**Background**

We supply handling stations to builders of solar module lines, who set them into their own lines and fences. They need a layup cell: it takes soldered strings of solar cells and lays them side by side on module glass. By hand this is slow and cracks cells. Builders want one supplier for the whole station, so we buy motors, reducers and controls, but not complete handling machines.

**Goals**

- Lay a string every 10 s, within ±0.5 mm of its place.
- Reach every string position, up to 15 mm from the glass edge.
- Carry a 20 kg tool on an ISO 9409-1-40-4-M6 flange, facing down or level, since builders also fit their own tools.
- Bring the glass to the same place each time.
- Hold up to 5 kg of rejected strings within reach.
- Carry 205 × 14 mm bus ribbons on to the front while a string waits.

**Constraints**

- 150 cells a year, at a factory cost of 60,000 dollars or less.
- Glass: 2,100 × 1,130 × 4 mm, 19.5 kg. It enters and leaves at the front, long edge first, with its top at 950 mm.
- Strings: twelve half cells, 166 mm wide, 1,006 mm long, 70 g, with ribbons 32 mm apart. They arrive from the rear at 910 mm.
- Standing parts within 3.7 m across and 3.9 m deep, glass included. The operator's controls stand apart.
- Mass up to 1,100 kg.
- Supply: 400 V three-phase, 6 kW, through an IEC 60309 inlet; air at 6 bar.
- A dry hall with some dust. The line's fence guards the cell. Start and reset lie outside it, and stops act on two channels.
- We are a machine builder with foundry and sheet-metal work. We can cut gear teeth but not case-harden or grind them, and we cannot machine a frame of this size.

## Design

## How far, how heavy, how fast

With 15 mm of margin, the farthest string centre lies 532 mm to the side and 467 mm forward of the glass centre. Strings arrive lengthwise from the rear but lie along the glass's long side, so each also turns by 90°. A 20 kg tool weighs about 200 N. The string weighs only 0.7 N, so the builders' own tools size the machine.

## What carries the string

| Option | At the brief's limits | Verdict |
|---|---|---|
| Gantry | About 1.8 × 2.3 m of travel, on long machined ways, plus a wrist to tilt the tool | Loses: we can't machine such a frame |
| Four-axis horizontal arm | Can turn the string, but can't hold a tool level | Loses |
| Six-axis arm | One machined seat; axis 5 turns ±120° | Chosen |

The string conveyor runs beside the frame. It is 3.2 m long; behind the 2.35 m frame it would make the cell over 5.5 m deep.

The arm's foot is sunk to 720 mm, which puts its shoulder at 1,165 mm. With the cups on the glass, the wrist is then level with the shoulder and the links reach straight out. The farthest string is 1,579 mm from axis 1, or 1,429 mm from the shoulder. The links (700 mm, then 795 mm with a 115 mm rise) give 1,503 mm.

## A true seat on an unmachined frame

A machined bed under everything, 2.2 × 2.35 m and 20 mm thick, would weigh 812 kg. With an estimated 550 kg of arm, conveyors and cabinet, that breaks the mass limit, and we can't machine it.

The frame is therefore welded 80 × 80 × 4 mm tube, left as welded. Only a 520 × 715 mm seat plate is faced, to 24 mm. It passes between the inner rails with 5 mm a side, rests on four peelable shims and takes eight M12 screws. Four posts carry it, each with a floor foot below. Axis 2's peak of 2,000 N m pulls the single front foot bolt with 2,000 / 0.384 = 5.2 kN, or 33 MPa in an M16, of the 640 at which grade 8.8 yields.

## Torque at each axis

| Axis | Needed with 200 N at the flange | Motor × ratio × efficiency | Rated, at or below that |
|---|---|---|---|
| 1 | Acceleration only | 8.5 N m × 136.7 × 0.8 | 900 N m |
| 2 | 200 × 1.59 = 318; about 830 with the arm's weight (estimate) | 8.5 × 141 × 0.85 | 1,000 N m |
| 3 | 200 × 0.89 = 178; about 300 with the arm's weight (estimate) | 3.8 × 121 × 0.85 | 390 N m |
| 4 | 200 × 0.085 = 17 | 1.3 × 60 × 0.9 | 60 N m |
| 5 | 17 | 0.55 × 100 × 0.7 | 36 N m |
| 6 | None if the load is centred | 0.42 × 80 × 0.7 | 17 N m |

Axes 1 to 3 use cycloidal reducers whose main bearings also carry the next link. Axes 5 and 6 use strain wave units, which fit the slim wrist. Every arm motor has a brake.

Twelve M12 screws on a 104 mm circle hold the lower arm by friction: 2,000 / 0.052 / 12 = 3.2 kN each at peak. Tightened to about 40 kN (grade 8.8), each holds 6 kN at a friction of 0.15. The dowel there has play and only clocks the arm.

The forearm turns in two angular-contact bearings 87 mm apart. The payload puts about 200 × 634 / 87 = 1.5 kN on the front one. At that seat (65 mm outside, 32 mm bore) the tube sees about 4 MPa, of the 80 or so at which A356 yields even as cast, so stiffness governs rather than strength.

## Gears we can make

Axes 1 and 4 need spur pairs, to leave their centres free for cables. We can't case-harden or grind teeth, so the gears are 42CrMo4 tempered as sold, ground in the bore and hobbed last. No hardening follows that could warp them, and this also serves the cost aim. Estimated flank pressure on axis 4 is 770 of 870 MPa allowed at the rated 60 N m, which leaves about a tenth in hand. At the drive's peak of 150 N m it is 770 × √2.5 = 1,217 MPa. That peak must be cut to 76 N m, or the teeth's life under it worked out; the model still has 150. Motor 4 slides ±0.3 mm to set its mesh.

## Cables through turning joints

Axis 1 turns ±182° to its stops. Lines clamped at the foot would have only 243 mm up to the turret's grommet: 182 / 0.243 = 750° a metre, against the 360° they allow. They are clamped under the seat plate instead and hang in a free loop in the pedestal. About 1.4 m then shares the twist, at 130° a metre.

In the forearm six thin lines lie loose for 650 mm, so ±400° is 615° a metre; the cables among them are made for 720°. A rotary union takes air and signals across axis 6.

## Holding cells without cracking them

Twelve 15 mm cups stand in six pairs, 140 mm apart along the bar and 48 mm each side of its middle. Each lands on one cell, between two ribbons. Two ejectors serve six cups each. With cells 84 mm apart, six of the twelve have a pair of cups. The other six, both end cells among them, hang on their ribbons; whether that cracks any is to be tested.

Two cameras 830 mm apart see the string's outer edge before it is laid, and the arm corrects the lay.

## Glass and strings in known places

Three belts carry the glass and creep it back against two stops, which square it. The drive works hardest there, as the belts slip under the stopped pane: about 191 N × (0.3 + 0.6) × 0.098 m = 17 N m of the gearmotor's 30.

Two air cylinders then set its place across the belts. Equal ones could leave the pane anywhere between them. The right one closes to its own stop with 245 N and is the datum; the left one, at 5 bar, pulls with 205 N. The pane slides at about 19.5 × 9.81 × 0.6 = 115 N.

The shop's air comes in on the frame's left front rail, through a filter and a two-channel exhaust valve, and goes on to the aligners' valves. Without the exhaust valve, a stop would leave the cylinders pushing with up to 295 N. The ejectors' hose branches off ahead of it.

The string conveyor has two belts with their own servos, so ribbons on the front one can move on while a string waits on the rear one. The reject tray sits on three arms at the frame's left.

## Pieces at 150 a year

| Pieces | Material | Process and what it asks |
|---|---|---|
| Base | Cast iron | Sand cast; 3 mm of stock, drafted walls, cored hollow |
| Turret, lower arm | Ductile iron | Sand cast; as the base |
| Elbow housing, gearcase, forearm tube, wrist housing | Aluminium A356 | Sand cast; lightens the moving end |
| Tilt housing | Aluminium 6061-T6 | Milled from a block |
| Elbow and wrist covers | ABS | Injection moulded; one wrist shape fits both sides |
| Frame, seat plate | Steel S235 | Sawn or laser cut; the frame is welded |
| Lane rails and posts, stands, bar beam | Aluminium 6063-T6 | Sawn slotted profile |
| Cabinet | Mostly steel DC01 | Laser cut, folded, welded |
| Cup brackets, adapter | Aluminium 6061-T6 | Laser cut; milled grooves locate the beam |
| Wear strips, glass stops | Acetal | Cut from sheet and bar |

Sand patterns suit this volume. The elbow cover's mould is the hardest tool to pay back, at 150 shots a year.

Motors, reducers, bearings, belts, cylinders, cameras and controls are bought.

## Building and service

The frame is welded, painted and levelled, and the seat is shimmed; lanes and aligners go on next. The arm is built on an open stand and lowered in; its cable loop drops through the seat plate's opening. A split entry and a slotted cover close that from below, so the arm lifts out again without unplugging these lines. The string conveyor's two sections, the camera stand and the cabinet are built aside as units. Jack screws tension and track the flat belts.

Start and reset stand on a post 3.1 m from axis 1; the bar reaches 2.12 m. The cabinet's fan draws air through a filter.

## Check against the brief

| Target | Verdict |
|---|---|
| String every 10 s | To be tested; planned moves to a near row take 6.9 s, without settling. Those to the farthest row are still to be planned |
| ±0.5 mm | To be tested; see below |
| All string positions | Met: 1,429 of 1,503 mm |
| 20 kg, down or level | Torque met on estimated arm weights if the tool's centre is near the flange. Held level, axis 5 carries it 36 / 200 = 0.18 m from its own axis, or about 90 mm beyond the flange, and axis 6 carries it 17 / 200 = 85 mm off centre; missed for tools centred farther out. Those need larger motors and reducers on axes 5 and 6, in a heavier wrist that axes 2 and 3 must still be shown to carry, so builders must first say where their tools are centred. To be tested loaded |
| Repeatable glass position | Stops and datum provided; to be tested |
| 5 kg of rejects | Met: the tray's middle is 1,194 mm from the shoulder, of 1,503, and all 49 N on one arm's tip make 4 MPa, of 235 |
| Ribbons move on while a string waits | Met for ribbons placed on the front belt, which runs by itself. Missed for ribbons from the rear: at the seam the rollers' crests are 42 mm apart, and a 14 mm ribbon drops between them. These must be fed lengthwise, as half of their 205 mm outreaches the gap; whether builders can feed them so is to be asked |
| Some dust | Cabinet gasketed and its air filtered; to be tested |
| Glass at 950 mm, strings at 910 mm | Met: 946 mm to the lane belts plus 4 mm of glass; string belts at 910 mm |
| 3.7 × 3.9 m | Met: 3.32 × 3.47 m |
| 1,100 kg | About 900 kg estimated; to be weighed |
| 400 V, 6 kW; air at 6 bar | Supplies fit. Power to be tested: motor ratings add up to 9.5 kW, so the drives must not all peak together. The controller needs a limit on their sum, which isn't in the model yet |
| Start and reset outside the fence | Met |
| Two-channel stops | Met: every stop takes the torque off the nine motor drives and empties the aligners' air cylinders through the exhaust valve. The ejectors are fed from ahead of it, so the bar keeps its hold |
| 60,000 dollars | Not costed; made and bought pieces must be priced before release. Served by tempered gears, sand patterns and one small machined seat |

The model below doesn't yet have the larger motors and reducers on axes 5 and 6 with their heavier wrist, the lengthwise feed for ribbons from the rear, the lower peak on axis 4 or the limit on the drives' summed power.

Axis 4 is the weak spot for accuracy. Its expected play is about 1.1 mrad. Over the near rows the forearm points steeply down, so this can move a string's end by up to 503 × 1.1 / 1,000 = 0.55 mm in all, or about ±0.3 mm. That leaves ±0.2 mm for the other axes, the cameras and the glass, whose errors have yet to be added up.

Also open are the life of the unhardened gears, the cells that hang on their ribbons and the thick lugs on the castings. The first castings should be cut open there. If hanging cells crack, the bar must be longer than its 820 mm, with a pair of cups for each of the twelve.

design.py (build123d, millimetres) builds the pieces and their assembly, and ends with product, the parts list, where each made piece names the folder of its shop programs. Its other words: bodies: what moves as one, the first standing still; joins: how the copies of a body hold; joints: a tree, each at 0 in the pose drawn; stops: copies that meet at the end of a range; couples: gears, screws, belts and cables; followers: pushed along until they touch; cables: drawn only; order: each copy with the way it comes from, and how far; show: about six seconds of the product at work; stands: false if it is held, hung or bolted down; mounted: what a wall, door or bench holds; carries: the load of its use; yearly: how many are made in a year; spec: the ratings, loads, sizes and flows of such a product; drives: what moves each axis; tools: tool points with their payload; tolerances: datums, sizes and fits that matter, by piece. Part 1 of 6:

FILE: design.py
"""Solar cell string layup cell: a six-axis arm with a vacuum bar, a glass conveyor and a string conveyor."""

import functools
import math
from bisect import bisect
from contextlib import contextmanager
from itertools import accumulate

from build123d import *


X, Y, Z, O = Vector(1, 0, 0), Vector(0, 1, 0), Vector(0, 0, 1), Vector(0, 0, 0)
SIDES = (-1, 1)

# ---------------------------------------------------------------- sizes: the arm's axes
ARM_Y, ARM_Z = 350, 720  # axis 1 and the foot
SHOULDER = Vector(150, 0, 445)  # axis 2 from the foot
LOWER_ARM, ELBOW_RISE, FOREARM, HAND = 700, 115, 795, 85
POSE = (-1, 32, -4, 0, 62, -7)
RANGES = ((-180, 180), (-95, 155), (-180, 75), (-400, 400), (-120, 120), (-400, 400))
STOCK = 3  # on the machined faces of castings
DRAFT = 1.5

# base
BASE_R, BASE_H, BASE_WALL = 192, 184, 20
BASE_SEAT = 130  # reducer 1 stands here
BASE_RIBS = 24
CABLE_WAY, RISERS = 46, ((22, 0, -8), (13, -7.5, 11.5), (13, 7.5, 11.5))  # through axis 1: the harness and the cables of motors 1 and 2, each with its place
LINE_ROW, LINE_STEP = (-22, 12, 30), (58, 32)  # their places along the motor socket and the seat's entry, and the heights of their two corners between these
TWIST_SPAN, TWIST_DROPS = 250, (550, 535, 550)  # their twist loop hangs in the pedestal: from that far behind axis 1, and each that far under the foot
DRAINS = [Vector(161, 0, 172).rotate(Axis.Z, a) for a in (37.5, 142.5, 217.5, 322.5)]  # between the ribs; the casting is held by them
LUG_R, LUG_H = 28, 36
COLUMN_X, COLUMN_W, COLUMN_H = (156, 206), 100, 197
STOP_PIN, STOP_PIN_D, STOP_PIN_L, STOP_TILT = Vector(181, 0, 150), 20, (11, 78), 23  # its pivot, and its length below and above that; it leans over, so that axis 1 has a whole turn
FIN_X, FIN_Z, FIN_T = (-200, -140), (210, 244), 18  # on the turret; it meets the stop pin
FOOT_BOLTS = [Vector(234, 0, 0), Vector(-150, 224, 0), Vector(-150, -224, 0)]
BOX_END, BOX_W, BOX_H = -414, 260, 140  # connector box
HATCH, HATCH_L, HATCH_W = Vector(-315, 0, BOX_H + 3), 170, 220
HATCH_SCREWS = [HATCH + (x * (HATCH_L / 2 - 10), y * (HATCH_W / 2 - 10)) for x in SIDES for y in SIDES]
BOARD_L, BOARD_W, BOARD_T, BOARD_DROP = 70, 130, 1.6, 25
BOARD_AT = HATCH + (28, 0)
BOARD_HOLES = [Vector(x * (BOARD_L / 2 - 5), y * (BOARD_W / 2 - 5)) for x in SIDES for y in SIDES]
LINK_PLUG, CELL_HOLDER = Vector(-16, -58), Vector(9, 43)
RESOLVER_PLUGS = {axis: Vector(-26, 52.5 - 17 * axis) for axis in range(1, 7)}  # on the board, which hangs face down
MOTOR_SOCKET, LINK_SOCKET, USER_SOCKET, AIR_PORT = (HATCH + at for at in ((-38, -25), (-38, 60), (14, 72), (42, 72)))
RELEASE_SCREWS = [Y * side * 47 for side in SIDES]  # of the brake release, over the board
HOOD_CUT, HOOD_SCREWS = (86, 35), [Vector(x * 51.5, y * 16) for x in SIDES for y in SIDES]  # for a heavy-duty connector of size 16B

# Cycloidal reducers, each along z from the face that its case is screwed to: pilot, flange, case screws, output, output screws
REDUCER_1 = dict(pilot=200, deep=10, flange=250, thick=22, n=12, pcd=230, m=10, out=170, face=64, out_n=9, out_pcd=140, out_m=12, ratio=36.75)
REDUCER_2 = dict(pilot=160, deep=45, flange=190, thick=20, n=16, pcd=176, m=8, out=136, face=35, out_n=12, out_pcd=104, out_m=12, ratio=141)
REDUCER_3 = dict(pilot=133, deep=38, flange=159, thick=16, n=12, pcd=146, m=6, out=110, face=26, out_n=9, out_pcd=76, out_m=10, ratio=121)
# Servo motors: frame, length, pilot, screw circle, screw, shaft and its length
MOTOR_L = dict(size=115, length=200, pilot=95, pcd=115, m=8, shaft=19, reach=46, iron=(90, 60, 104))  # iron: the diameters of stator and rotor, and the stack's length
MOTOR_M = dict(size=90, length=140, pilot=80, pcd=100, m=6, shaft=16, reach=38, iron=(76, 50, 70))
MOTOR_4 = dict(size=80, length=195, pilot=70, pcd=90, m=6, shaft=14, reach=41, nose=17)  # its nose carries the output bearing through the bulkhead, up to the pinion
MOTOR_5 = dict(size=56, length=92, pilot=30, pcd=44, m=4, shaft=8, reach=22, flat=True)
MOTOR_BELT = dict(size=60, length=180, pilot=40, pcd=52, m=5, shaft=14, reach=22, flat=True)

FLAT = 0.5  # on shafts, under a set screw
KEYS, KEY_RISE = {14: 5, 16: 5, 19: 6}, {5: 2, 6: 2.5, 8: 3, 10: 3}  # DIN 6885: a shaft's key, and how far a key stands out of its shaft
BUFFER_D, BUFFER_H, OVERRUN = 25, 12, 2  # axes 1 to 3 meet their stops that many degrees beyond their ranges

# turret
TURRET_R, TURRET_Z, TURRET_TOP = 128, BASE_SEAT + REDUCER_1["face"], 252
GEAR_1 = dict(module=1.5, teeth=93, pinion=25, z=207, width=18, play=0.06)  # 0.12 of backlash in the pair, which is 0.16 arcmin on the axis
MOTOR_1 = Vector(-GEAR_1["module"] * (GEAR_1["teeth"] + GEAR_1["pinion"]) / 2, 0, TURRET_TOP)
TURRET_HOLDS = [Vector(115, 0, TURRET_Z).rotate(Axis.Z, a) for a in (60, 120, 240, 300)]  # to hold it by, and to drive the reducer off
GEAR_ROOF = 231
CABLE_TUBE_Z, CABLE_TUBE_BORE, LINER_BORE, TURRET_BORE = (BASE_SEAT - 4, 241), 44, 42, 53
PILLAR_AT, PILLAR_H, PILLAR_TURN = Vector(-20, -97, 243), 60, -30  # carries the harness's clamp on the turret, which aims the loop round axis 2 rearward
SHOULDER_LOOP = (150, Vector(-40, -270, -40))  # that loop's corners: so far beyond the clamp, and on the lower arm
SHOULDER_R, SHOULDER_IN, SHOULDER_OUT = 110, -35, 40  # the reducer's face and the motor's
TURRET_PLUGS = [Vector(-32, side * 80, 244) for side in SIDES]  # grease in and air out
SHOULDER_PLUGS = [SHOULDER + (0, SHOULDER_OUT, side * 68) for side in SIDES]
UPRIGHT = Plane(O, x_dir=Z, z_dir=Y)  # rows along z: z, x0, x1, y0, y1, fullness, parting
NECK = [(215, 14, 120, -78, 78, 2.3, 0), (262, 34, 152, -64, 66, 2.8, 0), (310, 48, 196, -44, 48, 3.2, 0), (370, 58, 232, -31, 36, 4, 0), (425, 64, 238, -29, 34, 4, 0)]
NECK_ROOM = [(212, 30, 88, -48, 48, 2.3, 0), (262, 50, 132, -46, 48, 2.6, 0), (305, 64, 170, -30, 34, 3, 0), (345, 84, 184, -18, 22, 3, 0)]

# lower arm
ARM_PARTING, ARM_WALL = -124, 12
ARM_ROWS = [(z, -half, half, y0, y1, n, ARM_PARTING) for z, half, y0, y1, n in (
    (-104, 104, -174, -75, 5), (20, 104, -174, -75, 5), (130, 90, -174, -73, 4.5), (280, 75, -171, -72, 4), (450, 68, -168, -72, 4),
    (540, 69, -166, -76, 4), (620, 70, -160, -92, 4.5), (690, 72, -156, -93, 4.5), (772, 72, -156, -93, 4.5))]
ARM_ENDS = dict(start=(104, "z"), end=(72, "z"), at=UPRIGHT)
# Each hub: place, reducer, the face on it, the seat of the screws, the cap's face, the opening, the cap
HUBS = [(0, REDUCER_2, SHOULDER_IN - REDUCER_2["face"], -92, -177, 130, 164), (LOWER_ARM, REDUCER_3, -62 - REDUCER_3["face"], -106, -159, 98, 126)]
ARM_VENTS = (100, 560)  # through both walls; the casting is held by them
ARM_PADS = [Vector(x, ARM_PARTING, z) for x, z in ((90, 180), (76, 350), (76, 520))]  # tapped bosses for the user's gear; on the parting
LOOP_RISE, LOOP_R, LOOP_TURN, LOOP_ACROSS = 150, 68, 212, 75  # above the last clip the harness turns over, and crosses the arm's front face where the elbow never comes
CLIPS = [Vector(20, y, z) for y, z in ((-171, 170), (-169, 290), (-167, 410))]
# The lugs that carry the buffers of axes 2 and 3: the axis along the arm, the buffers from there, their y, and the lug's root and tip
STOP_LUGS, STOP_LUG_W, STOP_LUG_L = [(0, 135, -56, -80, -41), (LOWER_ARM, -106, -64, -98, -50)], 30, 36

# elbow, from axis 3; x runs along the forearm
ELBOW_IN, ELBOW_SKIN, ELBOW_PLATE, MOTOR_3 = -62, -46, -34, Vector(0, -5, 0)
ELBOW_SIDE = [(260, 190), (-45, 190), (-112, 95), (-100, -88), (55, -94), (260, 72)]
ELBOW_CORNER, COVER_OUT, COVER_WALL, COVER_RIM, COVER_RIM_W = 48, 165, 3, 1.2, 24
COVER_LUGS = ((0, 170), (1, 62), (2, 55), (4, 45))  # the side of the outline, and the way along it
COVER_LUG_W = 14  # little thicker than the plate that feeds them
# The block that the buffers of axis 3 meet: their lug's two end angles, its radii and its face
ELBOW_STOP, ELBOW_STOP_R, ELBOW_STOP_Y = (OVERRUN - RANGES[2][0] - 180, -OVERRUN - RANGES[2][1] - 180), (77, 126), -78
ELBOW_VENTS = [Vector(x, ELBOW_SKIN, z) for x, z in ((-70, 115), (-92, 70), (60, 135), (150, 130), (110, -28))]  # the casting is held by them
RIB_TOP, RIB_T, ELBOW_COLLAR = 20, 10, (144, 166)  # ribs from the collar round motor 3 to the bulkhead
ELBOW_RIBS = [((76, 12), (190, 52)), ((56, 52), (190, 90)), ((-28, 72), (-28, 150), (10, 174), (190, 174))]
ELBOW_CLIP = Vector(15, -22, ELBOW_RISE + 27)  # holds the wrist's cables; they twist from here to the wrist
JUNCTION_X, JUNCTION_Y, JUNCTION_Z = (100, 164), (RIB_TOP, 72), (8, 70)  # the harness ends in this box
JUNCTION_SCREWS, HARNESS_GLAND = [Vector(112, RIB_TOP, 25), Vector(150, RIB_TOP, 38)], Vector(135, 38, -55)  # the gland's mouth stands clear of the cover
BULKHEAD, BAND, BAND_END, COLLAR_END = 192, 210, 255, 343
BAND_Y, BAND_H, COLLAR_D = (-64, 112), 148, 126
BAND_SCREWS = [Vector(BAND, y, ELBOW_RISE + z * 56) for y in (-44, 90) for z in SIDES]
BAND_DOWELS = [Vector(BAND, 23, ELBOW_RISE + z * 62) for z in SIDES]
GEAR_4 = dict(module=1.5, teeth=63, pinion=21, x=213, width=20, play=0.03)
MESH_TRAVEL = 0.3  # motor 4 slides that far each way, and is set into the mesh until 0.01 of backlash is left at the tightest tooth
NOSE_D, NOSE_L, NOSE_SEAL = 35, 11, (47, 7)  # the gear runs in a lip seal round the cable way
MOTOR_4_AT = Vector(BULKHEAD, GEAR_4["module"] * (GEAR_4["teeth"] + GEAR_4["pinion"]) / 2, ELBOW_RISE)
BEARING_4, REAR_4, FRONT_4, BEARINGS_4 = 13, (60, 85), (65, 90), (240, 327)  # their width, bore and outside, and places
SEAL_SLEEVE, NIP = (72, 20), 0.5  # gear and seal ring stand that far off their faces, so that their screws clamp the bearings
SEAL_PCD, GEAR_PCD, TUBE_START, TUBE_BORE = 107, 47, 234.5, 32
TUBE_BORE_END = 362  # the spigot keeps its full wall up to the collar, which is fed through it
GEAR_DOWEL, GEAR_DOWEL_DEEP = 6, 18  # two dowels carry the gear's torque into the tube, in holes that are reamed through both together
POWER_D, RESOLVER_D, USER_D, HOSE_D, TRUNNION_BORE = 5, 4.5, 5, 6, 13  # the lines through the forearm
ELBOW_PLUGS = [MOTOR_3 + Z * side * 56 for side in SIDES]

# wrist, from its centre
WRIST_BACK, WRIST_R, CHEEK_IN, CHEEK_OUT, WRIST_COVER = -160, 52, 35, 52, 19
WRIST_PCD, WRIST_PILOT, FORK_ROOT = 90, 66, -68
WRIST_ROWS = [(x, -half, half, -CHEEK_OUT - 5, CHEEK_OUT + 5, 7, 0) for x, half in ((WRIST_BACK - 5, 54), (-120, 53), (-70, 51), (-10, WRIST_R), (WRIST_R, WRIST_R))]
WRIST_SCREWS = [Vector(x, 0, z * 30) for x in (-140, -56) for z in SIDES]
MOTOR_5_AT, BELT_5_Y, TAKE_UP = Vector(-105, -44, 0), -62.5, 2  # the motor slides that far each way to tension the belt
WRIST_SLOT, HAND_PLUG = WRIST_BACK + 14, Vector(-64, CHEEK_OUT, 0)  # the lines' way to the right cover, and the plug of motor 6
WRIST_OUTLET, OUTLET_D, OUTLET_SLANT = Vector(-135, CHEEK_OUT + WRIST_COVER - 1, 0), 20, Vector(1, 1).normalized()  # the tool's lines leave through the right cover
TOOL_LINES, HAND_LINES = ((HOSE_D, 3), (USER_D, -3)), ((POWER_D, 2.6), (RESOLVER_D, -2.6))  # each with its place beside the other
ARCH = 90  # they stand out that far from cover and union, which makes a free arch of 260
FLOAT = 1  # one bearing of axis 5 and one of motor 6 slide in their seats, with a wave spring in this gap
HAND_PLUG_SCREWS = [Z * side * 16 for side in SIDES]
WAVE_5 = dict(pilot=72, flange=86, pcd=79, n=8, out=48, out_n=10, out_pcd=36, ratio=100)
WAVE_6 = dict(d=66, pcd=58, n=6, out=48, out_pcd=38, length=30, ratio=80)
TILT, TILT_FRONT, TILT_BACK = 33, 45, -28  # half its width, and its ends along axis 6
TILT_RECESS = 2.5  # deeper than the spigots of reducer 5 and the trunnion, so that only their flanges bear
STATOR_AT, STATOR_D, STATOR_L = 12, 50, 14
SHIELD_D, SHIELD_L, RESOLVER_SEAT, RESOLVER_L = 58, 25, 9, 11  # the end shield's boss; behind the resolver it has room for the leads
LEAD_WAY, LEAD_HOLE, LEAD_GROOVE = 24, 6, 7  # they go from there through a hole at this radius and a groove beside the brake to the trunnion
SHIELD_PCD, BRAKE_PCD, RESOLVER_PCD, TRUNNION_PCD = 66, 30, 48, 34
UNION_D, UNION_START, UNION_SLANT = 76, 75, Y.rotate(Axis.X, -30)  # a rotary union under the flange takes air and signals across axis 6
UNION_PORTS = [Vector(-1.5 * off, 50, 80) for _, off in TOOL_LINES]
STRAP_SCREWS = [[Vector(TILT, side * 7, z) for side in SIDES] for z in (39, 80)]  # in the tilt housing and in the union's case
FLANGE_D, FLANGE_PCD, FLANGE_BORE, FLANGE_T = 50, 40, 25, 10  # ISO 9409-1-40-4-M6

# vacuum bar, from the tool flange
BAR_L, ADAPTER_L, ADAPTER_T, ADAPTER_H = 820, 280, 10, 30
GROOVE = 2  # the adapter plate and the cup brackets grip the beam's sides that deep
CUP_PITCH, CUP_ROW, STATIONS = 140, 48, 6  # each cup lands on one cell, between two ribbons
BRACKET_T, STEM_L, STEM_UP, CUP_H = 10, 46, 8, 18
ADAPTER_SCREWS = [Vector(x, 0, ADAPTER_T - ADAPTER_H) for x in (-125, -85, 85, 125)]
EJECTORS = [Vector(x * 104, 38, ADAPTER_T - ADAPTER_H) for x in SIDES]

# ---------------------------------------------------------------- sizes: the cell
TUBE, TUBE_WALL, CAP_T = 80, 4, 3
FRAME_W, REAR_Y, MIDDLE_Y, FRONT_Y = 2200, 1200, 40, -1070  # middles of the cross rails
FRAME_H, FRONT_H, LEG_Z, FOOT_PLATE = 900, 620, 72, 16
LEG_X, LOW_Z = (FRAME_W - TUBE) / 2, LEG_Z + TUBE / 2
INNER_X = 305  # wide enough for the arm's foot to pass
SEAT_W, SEAT_Y, SEAT_T, SEAT_STOCK = 520, (85, 800), 24, 1  # machined by itself, lowered between the inner rails, shimmed and bolted down
SEAT_BEARER_L, SEAT_BEARER_T, SHIM_T = 570, 20, 2
SEAT_BEARER_Z = ARM_Z - SEAT_T - SHIM_T
TIE_L, TIE_T, SLEEVE_SEAT = 140, 15, 5
POST_X, POST_Y, POST_SCREWS = 200, (200, 700), [Y * side * 20 for side in SIDES]
SEAT_ENTRY, SEAT_WAY_R = Y * (ARM_Y + TWIST_SPAN), (28, 20)  # the twist loop's fixed end, and the radii of its way through the seat, at axis 1 and at that end
SEAT_COVER_W, SEAT_COVER_Y, SEAT_COVER_T, SEAT_COVER_THROAT = 120, (ARM_Y - 45, SEAT_ENTRY.Y - 23), 4, 24
SEAT_COVER_SCREWS = [Vector(side * (SEAT_COVER_W / 2 - 10), y + inward) for side in SIDES for y, inward in zip(SEAT_COVER_Y, (20, -20))]
TRAY_X, TRAY_Y, TRAY_T, TRAY_ARMS = (-1545, -1120), (-135, 1185), 12, (130, 600, 1070)
TRAY_SCREWS = (-1470, -1170)

GLASS_L, GLASS_W, GLASS_T, GLASS_Y, GLASS_Z = 2100, 1130, 4, -670, 946
LANES = (-565, 0, 565)
PROFILE, LANE_BELT_W, LANE_BELT_T = 40, 30, 3
BELT_GUIDE = 2  # a channel in the wear strip and the wheels' rims hold each belt in line while the glass is pushed across
PULLEY_D, IDLER_D, IDLER_Y, CHEEK_T, SHAFT_D = 196, 56, -160, 6, 25
FRONT_CHEEK_T = 10
SHAFT_Z, IDLER_Z = GLASS_Z - LANE_BELT_T - PULLEY_D / 2, GLASS_Z - LANE_BELT_T - IDLER_D / 2
SHAFT_X, LANE_Y, STRIP_T = (-690, 590), (-950, -210), 6
LANE_Z = GLASS_Z - LANE_BELT_T - STRIP_T - PROFILE / 2
LANE_POST = 116
FRONT_BOLTS = [(FRONT_Y, FRONT_H + 30), (FRONT_Y, FRONT_H + 90), (LANE_Y[0] + 25, LANE_Z), (LANE_Y[0] + 85, LANE_Z)]
REAR_BOLTS = [(LANE_Y[1] - 85, LANE_Z), (LANE_Y[1] - 25, LANE_Z), (8, FRAME_H + 10)]
GLASS_EDGE = GLASS_Y + GLASS_W / 2  # the belts creep the rear edge against a stop on each outer lane, which squares the glass
STOP_L, STOP_Z, STOP_BOLTS = 36, (FRAME_H + 2, GLASS_Z + GLASS_T + 2), [(GLASS_EDGE + y, FRAME_H + 12) for y in (10, 26)]
UNIT_BOLTS, GEARMOTOR_BOLTS = (-49.5, 49.5), (-92, 72)  # above and below the shaft
ALIGNER_Y, ALIGNER_D, ALIGNER_Z, ALIGNER_STROKE = -605, 46, 915, 10  # the cylinders lie close under the glass, so that they push on a short lever
ALIGNER_X = (GLASS_L + ALIGNER_D) / 2  # beside the glass, not through it
OVERTRAVEL = 3  # the right aligner closes first, to its own stop; the left one presses the glass against it, with that much stroke to spare
GUARD_Y, GUARD_Z, GUARD_SCREWS = (-800, -60), (550, 905), (-740, -430, -120)
VALVES_Y, EXHAUST_Y = -400, -130

BELT_X, BELT_Z, BELT_W, BELT_T = 1255, 910, 222, 1.5
BED_W, RAIL_T, RAIL_H, ROLLER_D, SECTION = 230, 10, 42, 36, 1566
CROWN = 0.6  # both rollers are that much thinner at their ends, which keeps the belt in the middle
JACK_AT, JACK_BLOCK, JACK_RISE, JACK_SLEEVE = 24, (20, 25, 20), 11, (14, 15)  # each end of each idler is pushed out by a jack screw, to tension and track its belt
JACK_SCREWS = [Vector(side * 5.5 - JACK_AT, JACK_RISE) for side in SIDES]  # from the idler
SEAM_Y, SEAM = 625, 21  # the two drive rollers lie this far before and behind the seam
ROLLER_Z = BELT_Z - BELT_T - ROLLER_D / 2
RAIL_Z = BELT_Z - 2 - RAIL_H
BED_SCREWS = (150, 570, 990, 1410)  # from the drive roller
BELT_MOTOR = (54, -72)  # from the drive roller
BELT_FRAMES = {-1: ((1180, 1452), (134, 1416)), 1: ((1180, 1345), (134, 1534))}  # front and rear section: legs in x, frames from the drive roller
BELT_RUNGS, PROFILE_Z = (323, 600), 50
CELL_T = 0.6
CELL_W, CELL_L, CELL_PITCH, CELLS, STRING_Y, MARK_Y = 166, 82, 84, 12, 695, -537

STAND_X, STAND_Y, STAND_H, RAISED_H = (1497, 1745), (-764, 1420), 815, 1125
STAND_RUNGS, STAND_RAIL_X = (121, 456), 1720
CAMERAS_Y, CAMERA_X, CAMERA_Z, SCALE_Y, SCALE_L = (-285, 545), 1390, 1160, -40, 400

CABINET_X, CABINET_Y, CABINET_Z, CABINET_T = (-220, 340), (1690, 2120), (54, 728), 2
CABINET_W, CABINET_D, CABINET_H = (b - a for a, b in (CABINET_X, CABINET_Y, CABINET_Z))
DUCT, FAN_AT, FILTER_Y, FILTER_Z = 110, Vector(-5, CABINET_Y[0], 452), 1560, 383

# The operator's post stands outside the line's fence, beside the glass infeed: 3100 from axis 1, where the bar reaches 2120 at most
OPERATOR_AT, OPERATOR_H, OPERATOR_FOOT, OPERATOR_FOOT_T = Vector(-1500, -2400), 1270, 240, 10
OPERATOR_PANEL_W, OPERATOR_PANEL_Z, OPERATOR_PANEL_T = 200, (810, OPERATOR_H), 3


# ---------------------------------------------------------------- pieces and their machined features
PITCH = {3: 0.5, 4: 0.7, 5: 0.8, 6: 1, 8: 1.25, 10: 1.5, 12: 1.75, 16: 2, 20: 2.5}
CLEAR = {3: 3.4, 4: 4.5, 5: 5.5, 6: 6.6, 8: 9, 10: 11, 12: 13.5, 16: 17.5}
HEAD = {3: 5.5, 4: 7, 5: 8.5, 6: 10, 8: 13, 10: 16, 12: 18, 16: 24}
RIVET_NUT = {4: (6, 8.5, 4.5), 5: (7, 9.5, 5.5), 6: (9, 12, 6.5), 8: (11, 13, 8.5)}  # hole, length as set, and the thread at its far end
LEAD_IN, POINT = 0.5, math.tan(math.radians(31))
# The gears are hobbed last, on their ground bores, in steel that is tempered to 30 HRC as sold, so they run true within 0.02. At rated torque their flanks bear 500 (axis 1)
# and 770 MPa (axis 4) of the 870 allowed. A robot's maker hardens them and grinds the flanks
GEAR_STEEL = "alloy steel 42CrMo4"
STEEL, ALLOY, EXTRUDED, CAST_ALLOY, STAINLESS = "mild steel S235", "aluminium 6061-T6", "aluminium 6063-T6", "aluminium A356", "stainless steel 304"
WHITE, ARM_WHITE, ARM_PLASTIC, GREY = "#f4f4f4 paint", "#dcdcdc paint", "#dcdcdc plastic", "#b4b4b0 paint"
LOW = (Align.CENTER, Align.CENTER, Align.MIN)
PIECES, FEATURES = {}, []


def piece(name, **entry):
    """Enters a piece in the bill. Its shape is built once and keeps the list of its features, which the shop's programs follow."""
    def enter(build):
        @functools.cache
        def make():
            FEATURES.clear()
            part = build()
            part.features = list(FEATURES)
            holes = [{"male": False, "d": f["d"], "pitch": PITCH[f["d"]], "from": p, "to": p - f["way"] * f["depth"]} for f in FEATURES if f["kind"] == "tap" for p in f["points"]]
            if holes and "bought" in entry:
                entry["threads"] = [*entry.get("threads", ()), *holes]
            return part
        PIECES[name] = entry
        return make
    return enter


def made(name, material, finish, **more):
    return piece(name, folder=name.lower().replace(" ", "_"), material=material, finish=finish, **more)


def bought(name, sold_as, material, finish, grams, **more):
    return piece(name, bought=sold_as, material=material, finish=finish, grams=grams, **more)


def facing(at, way):
    """The plane through a point that looks that way."""
    across = Y if abs(way.X) > 0.9 else X
    return Plane(origin=at, x_dir=across - way * across.dot(way), z_dir=way)


def ring(count, circle, centre=O, way=Z, start=0):
    plane = facing(centre, way)
    return [plane.from_local_coords(Vector(circle / 2, 0).rotate(Axis.Z, start + 360 * k / count)) for k in range(count)]


def shifted(points, by):
    return [Vector(p) + by for p in points]


def spun(outline):
    """A solid of revolution about z from its (radius, z) corners."""
    return Solid.revolve(Face(Wire.make_polygon([(r, 0, z) for r, z in outline])), 360, Axis.Z)


def rod(d, start, end, d_end=None):
    start, end = Vector(start), Vector(end)
    plane, length = Plane(origin=start, z_dir=end - start), (end - start).length
    return Solid.make_cone(d / 2, d_end / 2, length, plane) if d_end else Solid.make_cylinder(d / 2, length, plane)


def block(x, y, z):
    return Solid.make_box(x[1] - x[0], y[1] - y[0], z[1] - z[0], Plane((x[0], y[0], z[0])))


def rounded_outline(corners, radius):
    face = Face(Wire.make_polygon([Vector(*c) for c in corners]))
    face = face if face.normal_at().Z > 0 else -face
    return face.fillet_2d(radius, face.vertices()) if radius else face


def oblong(x, y, radius):
    return rounded_outline([(x[0], y[0]), (x[1], y[0]), (x[1], y[1]), (x[0], y[1])], radius)


def disc(d):
    return Face(Wire.make_circle(d / 2))


def hexagon(across_flats, z0, z1):
    return Solid.extrude(Face(Wire.make_polygon(ring(6, across_flats / math.cos(math.pi / 6), Z * z0))), Z * (z1 - z0))


def drafted(x, y, z, radius, draft=DRAFT):
    """A block with round upright edges that narrows from z[0] to z[1]."""
    lean = abs(z[1] - z[0]) * math.tan(math.radians(draft))
    top = oblong((x[0] + lean, x[1] - lean), (y[0] + lean, y[1] - lean), radius - lean)
    return Solid.make_loft([(Pos(0, 0, z[0]) * oblong(x, y, radius)).outer_wire(), (Pos(0, 0, z[1]) * top).outer_wire()], ruled=True)


def boss(d, start, end, draft=2):
    return rod(d, start, end, d - 2 * (Vector(end) - Vector(start)).length * math.tan(math.radians(draft)))


def sink(kind, outline, points, way, **sizes):
    """Cuts a round feature, given by its (radius, depth) corners, into the faces that look along way."""
    tool = spun([(0, -outline[0][1]), *[(r, -depth) for r, depth in outline], *([(0, -outline[-1][1])] if outline[-1][0] else [])])
    add([tool.moved(facing(p, way).location) for p in points], mode=Mode.SUBTRACT)
    FEATURES.append(dict(kind=kind, points=[Vector(p) for p in points], way=way, **sizes))


def drill(d, depth, points, way=Z):
    """A hole through a wall of that depth."""
    sink("drill", [(d / 2, 0), (d / 2, depth + 0.5), (0, depth + 0.5 + d / 2 * POINT)], points, way, d=d, depth=depth + 0.5)


def tap(m, depth, points, way=Z, through=False):
    core, drilled = m - PITCH[m], depth + (0.5 if through else 2.5 * PITCH[m])
    tip = [] if through else [(core / 2, depth), (core / 2, drilled), (0, drilled + core / 2 * POINT)]
    sink("tap", [(m / 2, 0), (m / 2, depth), *tip], points, way, d=m, depth=depth, drilled=drilled, through=through)


def rivet_holes(m, wall, points, way=Z):
    """For rivet nuts, where a wall is too thin to tap."""
    drill(RIVET_NUT[m][0], wall, points, way)


def ream(d, depth, points, way=Z, through=False):
    core = round(d - 0.2, 1)
    tip = [] if through else [(core / 2, depth), (core / 2, depth + 0.55), (0, depth + 0.55 + core / 2 * POINT)]
    sink("ream", [(d / 2, 0), (d / 2, depth), *tip], points, way, d=d, depth=depth, core=core, through=through)


def spot_face(d, points, way=Z, above=STOCK + 1):
    """A flat seat for a screw's head, sunk from that far above the points."""
    sink("spot face", [(d / 2, -above), (d / 2, 0)], points, way, d=d, above=above)


def counterbore(m, depth, points, way=Z, sunk=None):
    sunk = sunk or m + 0.5
    spot_face(HEAD[m] + 1, shifted(points, way * -sunk), way, sunk)
    drill(CLEAR[m], depth - sunk, shifted(points, way * -sunk), way)


def countersink(m, depth, points, way=Z):
    d, head = CLEAR[m], 2.24 * m
    sink("countersink", [(head / 2, 0), (d / 2, (head - d) / 2), (d / 2, depth)], points, way, d=d, depth=depth + 0.5, head=head)


def zero_mark(at, way):
    """A drilled dimple. It lines up with its mate on the next link where the axis is at zero."""
    drill(3, 1.5, [at], way)


def bore(d, depth, at, way=Z, cored=0, fit=True, above=0):
    """A round seat; one that fits has a lead-in. cored: the hole that is there already."""
    mouth = [(d / 2 + LEAD_IN, -above), *([(d / 2 + LEAD_IN, 0)] if above else []), (d / 2, LEAD_IN)] if fit else [(d / 2, -above)]
    sink("bore", [*mouth, (d / 2, depth)], [at], way, d=d, depth=depth, cored=cored, fit=fit, above=above)


def pad_face(d, at, way=Z, cored=0, above=STOCK + 1):
    """Takes the stock off a round pad."""
    bore(d, above, Vector(at) + way * above, way, cored, fit=False)


def pocket(outline, depth, at, way=Z, cutter=10):
    plane = facing(at, way)
    add(Solid.extrude(plane * outline, way * -depth), mode=Mode.SUBTRACT)
    FEATURES.append(dict(kind="pocket", outline=plane * outline, points=[Vector(at)], way=way, depth=depth, cutter=cutter))


def slots(width, travel, depth, points, way, cutter):
    """Along x, that far to each side."""
    for at in points:
        pocket(oblong((-width / 2 - travel, width / 2 + travel), (-width / 2, width / 2), width / 2 - 0.05), depth, at, way, cutter)


def shaft_flat(d, depth, span):
    """Toward +x on a shaft along z."""
    pocket(oblong((-9, 9), span, 3.5), depth, X * (d / 2), X, cutter=6)


def skim(at, way, above=STOCK + 1):
    """Faces off all that stands beyond a plane."""
    split(bisect_by=facing(at, way), keep=Keep.BOTTOM)
    FEATURES.append(dict(kind="skim", points=[Vector(at)], way=way, above=above))


def stepped(steps, inside):
    """The (radius, z) corners along a run of (diameter, length) or (diameter, length, end diameter) steps, with the outer corners broken."""
    corners, z = [], 0
    for k, (d, length, *end) in enumerate(steps):
        way = 1 if inside else -1
        before, after = (steps[k - 1][2:] or steps[k - 1])[0] if k else None, steps[k + 1][0] if k + 1 < len(steps) else None
        cut = min(LEAD_IN, length / 3)
        broken = [d > 0 and not end and (other is None or way * (other - d) > 3 * cut) for other in (before, after)]
        corners += [(d / 2 + way * cut, z), (d / 2, z + cut)] if broken[0] else [(d / 2, z)]
        z += length
        corners += [(d / 2, z - cut), (d / 2 + way * cut, z)] if broken[1] else [((end or [d])[0] / 2, z)]
    return [c for k, c in enumerate(corners) if not k or c != corners[k - 1]]


def turn(outside, inside=None, at=Plane.XY):
    """A turned body from z = 0 up."""
    outer = stepped(outside, False)
    inner = stepped(inside or [(0, outer[-1][1])], True)
    with BuildSketch(Plane.XZ, mode=Mode.PRIVATE) as half:
        Polygon(*outer, *inner[::-1], align=None)
    add(at * Solid.revolve(half.sketch.face(), 360, Axis.Z))
    FEATURES.append(dict(kind="turn", outer=outer, inner=inner))


def centre_hole(z, way):
    add(spun([(0, 0), (3 * math.tan(math.pi / 6), 0), (0, -3)]).moved(facing(Z * z, way).location), mode=Mode.SUBTRACT)


def keyway(d, width, length, z=0):
    """DIN 6885, toward +x."""
    reach = d / 2 + KEY_RISE[width] + 0.3
    add(block((0, reach), (-width / 2, width / 2), (z, z + length)), mode=Mode.SUBTRACT)
    FEATURES.append(dict(kind="keyway", width=width, reach=reach, span=(z, z + length)))


def teeth(module, count, z, width, play, shift=0):
    """Cuts involute teeth of 20 degrees, with a tooth on +x; each is thinner by play."""
    pitch, angle = module * count / 2, math.radians(20)
    base, root, tip = pitch * math.cos(angle), pitch - (1.25 - shift) * module, pitch + (1 + shift) * module + 0.3
    involute = lambda a: math.tan(a) - a
    half = lambda r: math.pi / count - (math.pi / 2 + 2 * shift * math.tan(angle) - play / module) / count - involute(angle) + involute(math.acos(min(base / r, 1)))
    foot = max(base, root + 0.2 * module)
    flank = lambda side, radii: [(r * math.cos(half(r)), side * r * math.sin(half(r))) for r in radii]
    with BuildSketch(mode=Mode.PRIVATE) as gap:
        with BuildLine():
            for side in SIDES:
                Line(*flank(side, (root, foot)))
                Spline(*flank(side, [foot + (tip - foot) * k / 4 for k in range(5)]))
            for r in (root, tip):
                Line(*flank(-1, [r]), *flank(1, [r]))
        make_face()
    tool = Solid.extrude(Pos(0, 0, z - 0.1) * gap.sketch.face(), Z * (width + 0.2))
    add([tool.rotate(Axis.Z, (k + 0.5) * 360 / count) for k in range(count)], mode=Mode.SUBTRACT)
    FEATURES.append(dict(kind="teeth", module=module, teeth=count, span=(z, z + width), backlash=play, shift=shift))


def saw(section, length, **stock):
    """A length of stock along z."""
    add(Solid.extrude(section, Z * length))
    FEATURES.append(dict(kind="saw", length=length, section=stock))


def tube(length, size=TUBE, wall=TUBE_WALL):
    half = size / 2
    saw((oblong((-half, half), (-half, half), 2 * wall) - oblong((wall - half, half - wall), (wall - half, half - wall), wall)).face(), length, type="box", w=size, h=size, wall=wall, r=2 * wall)
    drill(5, wall, [(0, -half, length - 100)], -Y)  # vent for welding


def flat(width, height, length):
    saw(oblong((-width / 2, width / 2), (-height / 2, height / 2), 0), length, type="rect", w=width, h=height, r=0)


SLOT = [(4.1, 20), (4.1, 15.5), (10, 15.5), (10, 13), (4.8, 7.8)]  # half of an 8 mm slot, from the face inward
SLOT_LIP, CORE = 4.5, 6.8


def profile(length, cells=1, start=24, end=24):
    """Slotted profile, 40 x 40 or 40 x 80 along y. start, end: how deep the cores are tapped M8 there."""
    half, middles = PROFILE / 2, [(k - (cells - 1) / 2) * PROFILE for k in range(cells)]
    slot = [*SLOT, *[(-u, v) for u, v in SLOT[::-1]]]
    corner = [(-half + 2, half), (-half + 0.6, half - 0.6), (-half, half - 2)]
    outline = []
    for quarter, centres in enumerate(([middles[-1]], middles[::-1], [middles[0]], middles)):
        for run, y in [*[(slot, y) for y in centres], (corner, centres[-1])]:
            outline += [(round(p.X, 3), round(p.Y + y, 3)) for p in (Vector(u, v).rotate(Axis.Z, 90 * quarter) for u, v in run)]
    voids = [[(x * (15 + u), y * (middles[-1] + 15 + v)) for u, v in ((-3, -3), (3, -3), (3, 3), (-3, 3))] for x in SIDES for y in SIDES]
    voids += [[(-6, -11), (6, -11), (14, -3), (14, 3), (6, 11), (-6, 11), (-14, 3), (-14, -3)]] * (cells - 1)
    cores = [Wire.make_circle(CORE / 2, Plane((0, y, 0))) for y in middles]
    section = Face(Wire.make_polygon(outline), [*map(Wire.make_polygon, voids), *cores])
    saw(section, length, type="polygon", outline=outline, holes=voids + [[(p.X, p.Y) for p in ring(24, CORE, (0, y, 0))] for y in middles])
    for depth, z, way in ((start, 0, -Z), (end, length, Z)):
        if depth:
            tap(8, depth, [(0, y, z) for y in middles], way)


def plate(outline, thickness, at=Plane.XY):
    add(Solid.extrude(at * outline, at.z_dir * thickness))
    FEATURES.append(dict(kind="sheet", thickness=thickness, planes=[at], flats=[], angles=[]))


def folded(thickness, width, sides, angles, at=Plane.XY):
    """A strip with square bends of one thickness's radius. It starts at the origin along x; sides are outside lengths; +90 folds up."""
    flats = [side - 2 * thickness * ((k > 0) + (k < len(angles))) for k, side in enumerate(sides)]
    place, planes, solids = at.location, [], []
    for length, angle in zip(flats, [*angles, 0]):
        planes.append(Plane(place))
        solids.append(block((0, length), (-width / 2, width / 2), (0, thickness)).moved(place))
        place = place * Pos(length, 0, 0)
        if angle:
            centre = 2 * thickness if angle > 0 else -thickness
            edge = Face(Wire.make_polygon([(0, y * width / 2, z) for y, z in ((-1, 0), (1, 0), (1, thickness), (-1, thickness))]))
            solids.append(Solid.revolve(edge, 90, Axis((0, 0, centre), Y * -math.copysign(1, angle))).moved(place))
            place = place * Pos(0, 0, centre) * Rot(0, -angle, 0) * Pos(0, 0, -centre)
    add(solids)
    FEATURES.append(dict(kind="sheet", thickness=thickness, planes=planes, flats=flats, angles=angles, width=width))


def billet(outline, height):
    """A milled outline, from z = 0 up."""
    add(Solid.extrude(outline, Z * height))
    FEATURES.append(dict(kind="billet", outline=outline, height=height))


def hull(circles):
    """The outline round (x, y, radius) circles, given anticlockwise."""
    normals = []
    for (x0, y0, r0), (x1, y1, r1) in zip(circles, circles[1:] + circles[:1]):
        normals.append(math.atan2(y1 - y0, x1 - x0) - math.acos((r0 - r1) / math.hypot(x1 - x0, y1 - y0)))
    on = lambda circle, a: (circle[0] + circle[2] * math.cos(a), circle[1] + circle[2] * math.sin(a))
    edges = []
    for k, circle in enumerate(circles):
        a, b = normals[k - 1], normals[k]
        edges += [Edge.make_three_point_arc(on(circle, a), on(circle, a + (b - a) % math.tau / 2), on(circle, b)), Edge.make_line(on(circle, b), on(circles[(k + 1) % len(circles)], b))]
    return Face(Wire(edges))


# ---------------------------------------------------------------- flowing bodies
def section(x, y0, y1, z0, z1, n, mid, slope, side):
    """The outline across X at x: y0 to y1 wide at height mid, z0 to z1 high. n: 2 an ellipse, 3 full, 6 nearly square; (above, below) if they differ. Both halves lean in from mid by slope, the draft."""
    y, half, edges = (y0 + y1) / 2, (y1 - y0) / 2, []
    for high, power in zip((z1 - mid, z0 - mid), n if isinstance(n, tuple) else (n, n)):
        if abs(high) < 1e-6:
            edges.append(Edge.make_line((x, y1, mid), (x, y0, mid)))
            continue
        lean = min(slope * abs(high), 0.6 * half)
        turns = [k * math.pi / 400 for k in range(401)]
        rise = [abs(math.sin(t)) ** (2 / power) if 0 < k < 400 else 0 for k, t in enumerate(turns)]
        fine = [Vector(x, y + (half - lean * r) * math.copysign(abs(math.cos(t)) ** (2 / power), math.cos(t)), mid + high * r) for t, r in zip(turns, rise)]
        run = [0, *accumulate((b - a).length for a, b in zip(fine, fine[1:]))]
        spots = [(bisect(run, s := run[-1] * k / 12) - 1, s) for k in range(1, 12)]
        points = [fine[0], *(fine[i] + (fine[i + 1] - fine[i]) * ((s - run[i]) / (run[i + 1] - run[i])) for i, s in spots), fine[-1]]
        ways = [Vector(0, -lean, way * high).normalized() * (run[-1] / 12) for way in (1, -1)]
        edges.append(Edge.make_spline(points, ways, parameters=list(range(13)), scale=False))
    return Wire([edges[side < 0], Edge.make_line((x, y0, mid), (x, y1, mid))] if side else edges)


def rounded(s, depth, how):
    """Rows that close the end s over depth: a "dome", a barrel about "y" or "z" (which narrows at its tip, for draft), or "flat" with an edge of that radius."""
    x, y0, y1, z0, z1, n, mid = s
    y, out = (y0 + y1) / 2, []
    for f in (0.12, 0.2, 0.3, 0.4, 0.5, 0.6, 0.7, 0.8, 0.87, 0.93, 0.97, 0.99, 1):
        fy, fz = {"dome": (f, f), "y": (1, f), "z": (f, 1 - (1 - f) ** 4 * 1.3), "flat": (1, 1)}[how]
        edge = abs(depth) * (1 - f) * (how == "flat")
        out.append((x + depth * (1 - math.sqrt(1 - f * f)), y + (y0 - y) * fy + edge, y + (y1 - y) * fy - edge, mid + (z0 - mid) * fz + edge, mid + (z1 - mid) * fz - edge, n, mid))
    return out


def even(rows):
    """Rows at even steps, on curves that pass through the given ones and never overshoot them: a loft through uneven sections bulges."""
    flat = [(*r[:5], *(r[5] if isinstance(r[5], tuple) else (r[5], r[5])), r[6]) for r in rows]
    steps = [math.hypot(b[0] - a[0], max(abs(v - u) for u, v in zip(a[1:5], b[1:5]))) for a, b in zip(flat, flat[1:])]
    rates = [[(v - u) / h for u, v in zip(a, b)] for a, b, h in zip(flat, flat[1:], steps)]
    slopes = [rates[0], *([2 * p * q / (p + q) if p * q > 0 else 0 for p, q in zip(a, b)] for a, b in zip(rates, rates[1:])), rates[-1]]
    out, count = [], min(max(round(sum(steps) / 15), 20), 40)
    for i in range(count):
        s, k = i * sum(steps) / (count - 1), 0
        while k < len(steps) - 1 and s > steps[k]:
            s, k = s - steps[k], k + 1
        t, h = s / steps[k], steps[k]
        r = [(1 + 2 * t) * (1 - t) ** 2 * a + t * (1 - t) ** 2 * h * p + t * t * (3 - 2 * t) * b + t * t * (t - 1) * h * q for a, b, p, q in zip(flat[k], flat[k + 1], slopes[k], slopes[k + 1])]
        out.append((*r[:5], (r[5], r[6]), r[7]))
    return out

def laid(rows, wall, start, end, past):
    rows = [(*r[:5], r[5] if len(r) > 5 else 2.5, r[6] if len(r) > 6 else (r[3] + r[4]) / 2) for r in rows]
    if wall:
        slope = lambda k, i: (rows[min(k + 1, len(rows) - 1)][i] - rows[max(k - 1, 0)][i]) / (rows[min(k + 1, len(rows) - 1)][0] - rows[max(k - 1, 0)][0])
        rows = [(r[0], *(r[i] + wall * math.hypot(1, slope(k, i)) * (1 if i % 2 else -1) for i in range(1, 5)), *r[5:]) for k, r in enumerate(rows)]
    for way, how in ((1, start), (-1, end)):
        first, rest = (rows[0], rows[1:]) if way > 0 else (rows[-1], rows[-2::-1])
        first = (first[0] + way * (wall if how else -past * bool(wall)), *first[1:])
        rows = ((rounded(first, way * max(how[0] - wall, 1), how[1]) if how else [first]) + rest)[::way]
    return even(rows)


def body(rows, wall=0.0, start=None, end=None, side=0, past=1.0, draft=1.5, at=Plane.XY):
    """A smooth solid along X through rows (x, y0, y1, z0, z1, n, mid); n and mid may be left off; mid = z0 (a flat bottom) is for solid bodies with square or dome ends only.
    start, end: (depth, "dome", "y", "z" or "flat") closes that end inside the first or last x, round or with an edge radius, and the next row lies further in than depth; None cuts it square and leaves it open.
    With wall: the room inside, which runs past an open end. side: 1 or -1 gives only what lies above or below mid; a room then reaches 1 past it, so that a half shell is the one less the other. at: where X, Y and Z lie."""
    rows = [(*r[:6], r[6] - side * bool(wall)) for r in laid(rows, wall, start, end, past)]
    near = [(rows[max(k - 1, 0)], rows[min(k + 1, len(rows) - 1)]) for k in range(len(rows))]
    steep = [min(math.hypot(1, max(abs(b[1] - a[1]), abs(b[2] - a[2])) / (b[0] - a[0])), 4) for a, b in near]
    return Solid.make_loft([at * section(*r, math.tan(math.radians(draft)) * s, side) for r, s in zip(rows, steep)])


# ---------------------------------------------------------------- the arm: castings
@functools.cache
def base_body():
    low = -STOCK
    with BuildPart() as part:
        with BuildSketch(Plane.XZ) as section:  # drum, ribbed shelf, collar and the well for the reducer
            Polygon((BASE_R, low), (BASE_R - 5, BASE_H), (176, BASE_H), (174, 172), (146, 172), (144, 205), (134, 205), (131, BASE_SEAT + 5), (0, BASE_SEAT + 5), (0, low), align=None)
            fillet([v for v in section.vertices() if v.X > 1 and v.Y > 1], 4)
        revolve(axis=Axis.Z)
        add(drafted((BOX_END, -120), (-BOX_W / 2, BOX_W / 2), (low, BOX_H), 30).cut(rod(340, O, Z * 200)))
        add(drafted((HATCH.X - HATCH_L / 2 - 2, HATCH.X + HATCH_L / 2 + 2), (-HATCH_W / 2 - 2, HATCH_W / 2 + 2), (BOX_H - 1, HATCH.Z + STOCK), 12, 5))
        add(drafted(COLUMN_X, (-COLUMN_W / 2, COLUMN_W / 2), (low, COLUMN_H), 16))  # the column at the front
        for bolt in FOOT_BOLTS:
            add(drafted((150, bolt.length + LUG_R), (-LUG_R - 6, LUG_R + 6), (low, LUG_H + 2), LUG_R, 3).rotate(Axis.Z, math.degrees(math.atan2(bolt.Y, bolt.X))))
        rib = Solid.make_loft([(Pos(0, 0, z) * oblong((140, r), (-w, w), 0)).outer_wire() for z, r, w in ((171, 180, 6), (183, 179, 5), (203, 148, 4))], ruled=True)
        add([rib.rotate(Axis.Z, 360 * k / BASE_RIBS) for k in range(1, BASE_RIBS)])
    return part.part


@functools.cache
def base_core():
    """The hollow under the drum and the box, the hatch and the cable way, with their prints."""
    low, inner, roof = -STOCK, BASE_R - BASE_WALL, BOX_H - BASE_WALL
    box = (BOX_END + BASE_WALL, -100), (BASE_WALL - BOX_W / 2, BOX_W / 2 - BASE_WALL)
    with BuildPart() as part:
        add(spun([(0, low - 30), (inner - 2, low - 30), (inner, low), (inner - 6, 160), (146, 160), (142, 110), (0, 110)]))
        add([drafted(*box, (low, roof), 20, 2).cut(rod(300, Z * 109, Z * 200)), drafted(*box, (low, low - 30), 20, 3)])
        add(drafted((HATCH.X - 67, HATCH.X + 71), (-85, 85), (roof - 1, HATCH.Z + 20), 10, 3))
        add(boss(42, Z * 109, Z * (BASE_SEAT + 25)))
        add(boss(40, STOP_PIN, STOP_PIN - X * 31, 5), mode=Mode.SUBTRACT)  # for the stop pin's dowel
    return part.part


@made("Base", "cast iron", ARM_WHITE)
def make_base():
    with BuildPart() as part:
        add(base_body())
        add(base_core(), mode=Mode.SUBTRACT)
        drill(6.6, 12, DRAINS)
        skim(O, -Z)
        for bolt in FOOT_BOLTS[1:]:  # locating sleeves
            bore(25, 10, bolt, -Z)
        screws = ring(REDUCER_1["out_n"], REDUCER_1["out_pcd"], Z * 112, -Z)
        spot_face(22, screws, -Z)
        spot_face(32, shifted(FOOT_BOLTS, Z * LUG_H))
        drill(CLEAR[16], LUG_H, shifted(FOOT_BOLTS, Z * LUG_H))
        bore(REDUCER_1["out"], 5, Z * (BASE_SEAT + 5), cored=40, above=1)
        bore(64, 4, Z * BASE_SEAT, cored=40)
        bore(CABLE_WAY, 17, Z * (BASE_SEAT - 4), cored=40, fit=False)
        drill(CLEAR[12], 18, shifted(screws, Z * 18))
        pocket(oblong((-HATCH_L / 2 - 10, HATCH_L / 2 + 10), (-HATCH_W / 2 - 10, HATCH_W / 2 + 10), 12), STOCK, HATCH + Z * STOCK, cutter=20)
        tap(5, 10, HATCH_SCREWS)
        tilt, wide = math.radians(STOP_TILT), STOP_PIN_D / 2 + 0.2
        long = (COLUMN_H - STOP_PIN.Z) * math.tan(tilt) + STOP_PIN_D / 2 / math.cos(tilt)
        pocket(oblong((-wide, wide), (-long, long), wide - 0.05), COLUMN_H - STOP_PIN.Z + 18, Vector(STOP_PIN.X, 0, COLUMN_H), cutter=16)  # the stop pin leans on its ends
        ream(9.98, 45, [Vector(COLUMN_X[1] - 3, 0, STOP_PIN.Z)], X)
        zero_mark(Vector(139, 0, 205), Z)
    return part.part


SIDE_ON = Plane(O, x_dir=X, z_dir=-Y)  # x and z as they are; its normal points to -y


def buffer_seats(lug):
    """On the lower arm: the lug's two drafted flanks, rear and front, each with its z along the buffer."""
    z, out, y, root, _ = lug
    half = STOP_LUG_W / 2 - (y - root) * math.tan(math.radians(DRAFT))
    return [Plane((side * half, y, z + out), x_dir=Z, z_dir=(X * side).rotate(Axis.Z, side * DRAFT)) for side in SIDES]


def stop_block(lug, angles, inner, outer, root, tip):
    """The sector about y between the places that a lug's buffers reach, with the lug turned to the two angles."""
    z, out, y, *_ = lug
    lean = math.tan(math.radians(DRAFT))
    clear = abs(buffer_seats(lug)[0].origin.X) + BUFFER_H / math.cos(math.radians(DRAFT))

    def outline(level):
        off = clear + (y - level) * lean
        spans = [(r, angles[0] + math.degrees(math.asin(off / r)), angles[1] + 360 - math.degrees(math.asin(off / r))) for r in (inner + (root - level) * lean, outer - (root - level) * lean)]
        arcs = [[Vector(0, level, r).rotate(Axis.Y, a) for a in (start, (start + end) / 2, end)] for r, start, end in spans]
        return Wire([Edge.make_three_point_arc(*arcs[0]), Edge.make_line(arcs[0][2], arcs[1][2]), Edge.make_three_point_arc(*arcs[1][::-1]), Edge.make_line(arcs[1][0], arcs[0][0])])
    return Solid.make_loft([outline(root), outline(tip)], ruled=True)


@functools.cache
def turret_body():
    with BuildPart() as part:
        with BuildSketch(Plane.XZ) as section:
            Polygon((0, TURRET_Z - 5), (90, TURRET_Z - 5), (TURRET_R, TURRET_Z - 2), (TURRET_R, 226), (96, 246), (0, TURRET_TOP - 1), align=None)
            fillet([v for v in section.vertices() if v.X > 1 and v.Y > 220], 14)
        revolve(axis=Axis.Z)
        side_on = Plane(O, x_dir=X, z_dir=-Y)
        add([side_on * drafted((MOTOR_1.X - 62, MOTOR_1.X + 60), (210, TURRET_TOP + STOCK), (0, side * 60), 8) for side in SIDES])  # seat of motor 1
        add(facing(SHOULDER, Y) * spun([(0, SHOULDER_IN - STOCK), (SHOULDER_R - 1.5, SHOULDER_IN - STOCK), (SHOULDER_R, 0), (SHOULDER_R - 1.2, SHOULDER_OUT - 8), (SHOULDER_R - 10, SHOULDER_OUT + STOCK), (0, SHOULDER_OUT + STOCK)]))
        add(body(NECK, at=UPRIGHT))
        add([side_on * drafted(FIN_X, FIN_Z, (0, side * FIN_T / 2), 4) for side in SIDES])
        add(Pos(SHOULDER) * stop_block(STOP_LUGS[0], (RANGES[1][1] + OVERRUN, RANGES[1][0] - OVERRUN), 116, 153, 0, -69))
    return part.part


def reducer_core(reducer, at):
    """The well of a reducer that looks to -y, with its print."""
    return boss(reducer["pilot"] - 6, at + Y * (reducer["deep"] - 1), at - Y * 28, 1.05)


@functools.cache
def turret_cores():
    """The room for the gears of axis 1, which runs up into the neck, and the well for reducer 2."""
    room = spun([(0, 150), (96, 150), (96, GEAR_ROOF - 8), (88, GEAR_ROOF), (0, GEAR_ROOF)]).fuse(body(NECK_ROOM, at=UPRIGHT))
    return room, reducer_core(REDUCER_2, SHOULDER + Y * SHOULDER_IN)


def motor_seat(motor, at, way, depth, cored=0):
    bore(motor["pilot"], 5, at, way, cored)
    bore(2 * motor["shaft"] + 6, depth - 5, at - way * 5, way, fit=False)
    tap(motor["m"], 1.75 * motor["m"], ring(4, motor["pcd"], at, way, 45), way)


def plug_holes(points, way, depth):
    tap(10, 10, points, way)
    drill(6, depth, points, way)


def reducer_seat(reducer, at, way, cored):
    bore(reducer["pilot"], reducer["deep"] + 2, at, way, cored)
    tap(reducer["m"], 2.25 * reducer["m"], ring(reducer["n"], reducer["pcd"], at, way, 180 / reducer["n"]), way)


@made("Turret", "ductile iron", ARM_WHITE)
def make_turret():
    with BuildPart() as part:
        add(turret_body())
        add(turret_cores(), mode=Mode.SUBTRACT)
        skim(Z * TURRET_Z, -Z, 6)
        reducer_seat(REDUCER_1, Z * TURRET_Z, -Z, 190)
        drill(6.6, 44, TURRET_HOLDS, -Z)
        bore(65, 9, Z * GEAR_ROOF, -Z, above=1)  # lip seal on the cable tube
        bore(TURRET_BORE, 13, Z * (GEAR_ROOF + 9), -Z, fit=False)
        pocket(oblong((-70, 60), (-68, 68), 11), STOCK + 1, MOTOR_1 + Z * (STOCK + 1), cutter=20)
        motor_seat(MOTOR_L, MOTOR_1, Z, TURRET_TOP - GEAR_1["z"] + 2)
        pad_face(2 * SHOULDER_R + 2, SHOULDER + Y * SHOULDER_IN, -Y, 150)
        reducer_seat(REDUCER_2, SHOULDER + Y * SHOULDER_IN, -Y, 0)
        pad_face(2 * SHOULDER_R - 6, SHOULDER + Y * SHOULDER_OUT, Y)
        motor_seat(MOTOR_L, SHOULDER + Y * SHOULDER_OUT, Y, 29)
        plug_holes(SHOULDER_PLUGS, Y, 29)
        spot_face(18, TURRET_PLUGS, Z, 6)
        plug_holes(TURRET_PLUGS, Z, 17)
        spot_face(24, [PILLAR_AT], Z, 6)
        tap(8, 11, [PILLAR_AT])
        zero_mark(Vector(TURRET_R, 0, 209), X)
        zero_mark(SHOULDER + (0, -28, SHOULDER_R - 1), Z)
    return part.part


@functools.cache
def lower_arm_body():
    with BuildPart() as part:
        add(body(ARM_ROWS, **ARM_ENDS))
        for z, reducer, face, _, cap_y, _, cap_d in HUBS:
            add(boss(reducer["out"] + 14, (0, ARM_PARTING, z), (0, face + STOCK, z)))
            add(boss(cap_d + 6, (0, ARM_PARTING, z), (0, cap_y - STOCK, z)))
        add([facing(at, X) * spun([(0, -14), (13, -14), (11, -2), (9, -0.5), (0, 0)]) for at in ARM_PADS])
        for z, out, _, root, tip in STOP_LUGS:
            add(Pos(0, 0, z + out) * (SIDE_ON * drafted((-STOP_LUG_W / 2, STOP_LUG_W / 2), (-STOP_LUG_L / 2, STOP_LUG_L / 2), (-root, -tip), 4)))
    return part.part


@functools.cache
def lower_arm_core():
    with BuildPart() as part:
        add(body(ARM_ROWS, ARM_WALL, **ARM_ENDS))
        for z, reducer, face, seat, cap_y, opening, cap_d in HUBS:
            add(boss(reducer["out"] + 12, (0, face, z), (0, seat - 2, z), 8), mode=Mode.SUBTRACT)
            add(boss(cap_d + 4, (0, cap_y, z), (0, cap_y + 17, z), 8), mode=Mode.SUBTRACT)
            add(boss(opening - 2, (0, cap_y + 22, z), (0, cap_y - 40, z), 1))  # with its print
    return part.part


def cap_screws(hub, out=0):
    z, _, _, _, cap_y, opening, cap_d = hub
    return ring(4, (opening + cap_d) / 2, Vector(0, cap_y - out, z), -Y, 45)


@made("Lower arm", "ductile iron", ARM_WHITE)
def make_lower_arm():
    with BuildPart() as part:
        add(lower_arm_body())
        add(lower_arm_core(), mode=Mode.SUBTRACT)
        for hub in HUBS:
            z, reducer, face, seat, cap_y, opening, cap_d = hub
            pad_face(reducer["out"] + 16, (0, face, z), Y)
            bore(reducer["out"] / 2 - 15, 5, Vector(0, face, z), Y)
            ream(8.2, 10, [Vector(0, face, z + reducer["out"] / 4 - 1)], Y)  # the pilot locates the arm, and the dowel only clocks it
            drill(CLEAR[reducer["out_m"]], face - seat, ring(reducer["out_n"], reducer["out_pcd"], Vector(0, face, z), -Y), Y)
            pad_face(cap_d + 8, (0, cap_y, z), -Y, opening - 6)
            bore(opening, 20, Vector(0, cap_y, z), -Y, opening - 6, fit=False)
            spot_face(HEAD[reducer["out_m"]] + 2, ring(reducer["out_n"], reducer["out_pcd"], Vector(0, seat, z), -Y), -Y)
            tap(5, 10, cap_screws(hub), -Y)
        for side, y in ((-1, -175), (1, -70)):
            drill(6.6, 26, [(0, y, z) for z in ARM_VENTS], Y * side)
        tap(6, 9, ARM_PADS, X)
        spot_face(30, CLIPS, -Y)
        tap(5, ARM_WALL + 1, CLIPS, -Y, through=True)
        for lug in STOP_LUGS:
            z, out, _, _, tip = lug
            for seat in buffer_seats(lug):
                tap(6, 10, [seat.origin], seat.z_dir)
            zero_mark(Vector(0, tip, z + out - math.copysign(11, out)), Y)
    return part.part


def hub_cap(hub, crown):
    *_, opening, cap_d = hub
    turn([(opening - 0.4, 3), (cap_d, 5), *crown])
    drill(CLEAR[5], 5, ring(4, (opening + cap_d) / 2, Z * 8, start=45))


@made("Shoulder cap", ALLOY, ARM_WHITE)
def make_shoulder_cap():
    with BuildPart() as part:
        hub_cap(HUBS[0], [(130, 5, 110)])
    return part.part


@made("Elbow cap", ALLOY, ARM_WHITE)
def make_elbow_cap():
    with BuildPart() as part:
        hub_cap(HUBS[1], [(98, 6, 94), (94, 5, 84), (84, 4, 66), (66, 2, 40)])
    return part.part


def cover_lug(side, run):
    """On the plate's edge, with x outward and z along axis 3."""
    start, end = (Vector(x, ELBOW_PLATE, z) for x, z in ELBOW_SIDE[side:side + 2])
    along = (end - start).normalized()
    return Plane(start + along * run, x_dir=Y.cross(along), z_dir=Y)


def cover_screws(depth):
    """Each screw's place, that far under the cover's skin, and the way that its head looks."""
    leaning = [cover_lug(*lug).location * Rot(0, -DRAFT, 0) for lug in COVER_LUGS]
    return [((wall * Pos(-depth, 0, 10)).position, Plane(wall).x_dir) for wall in leaning]
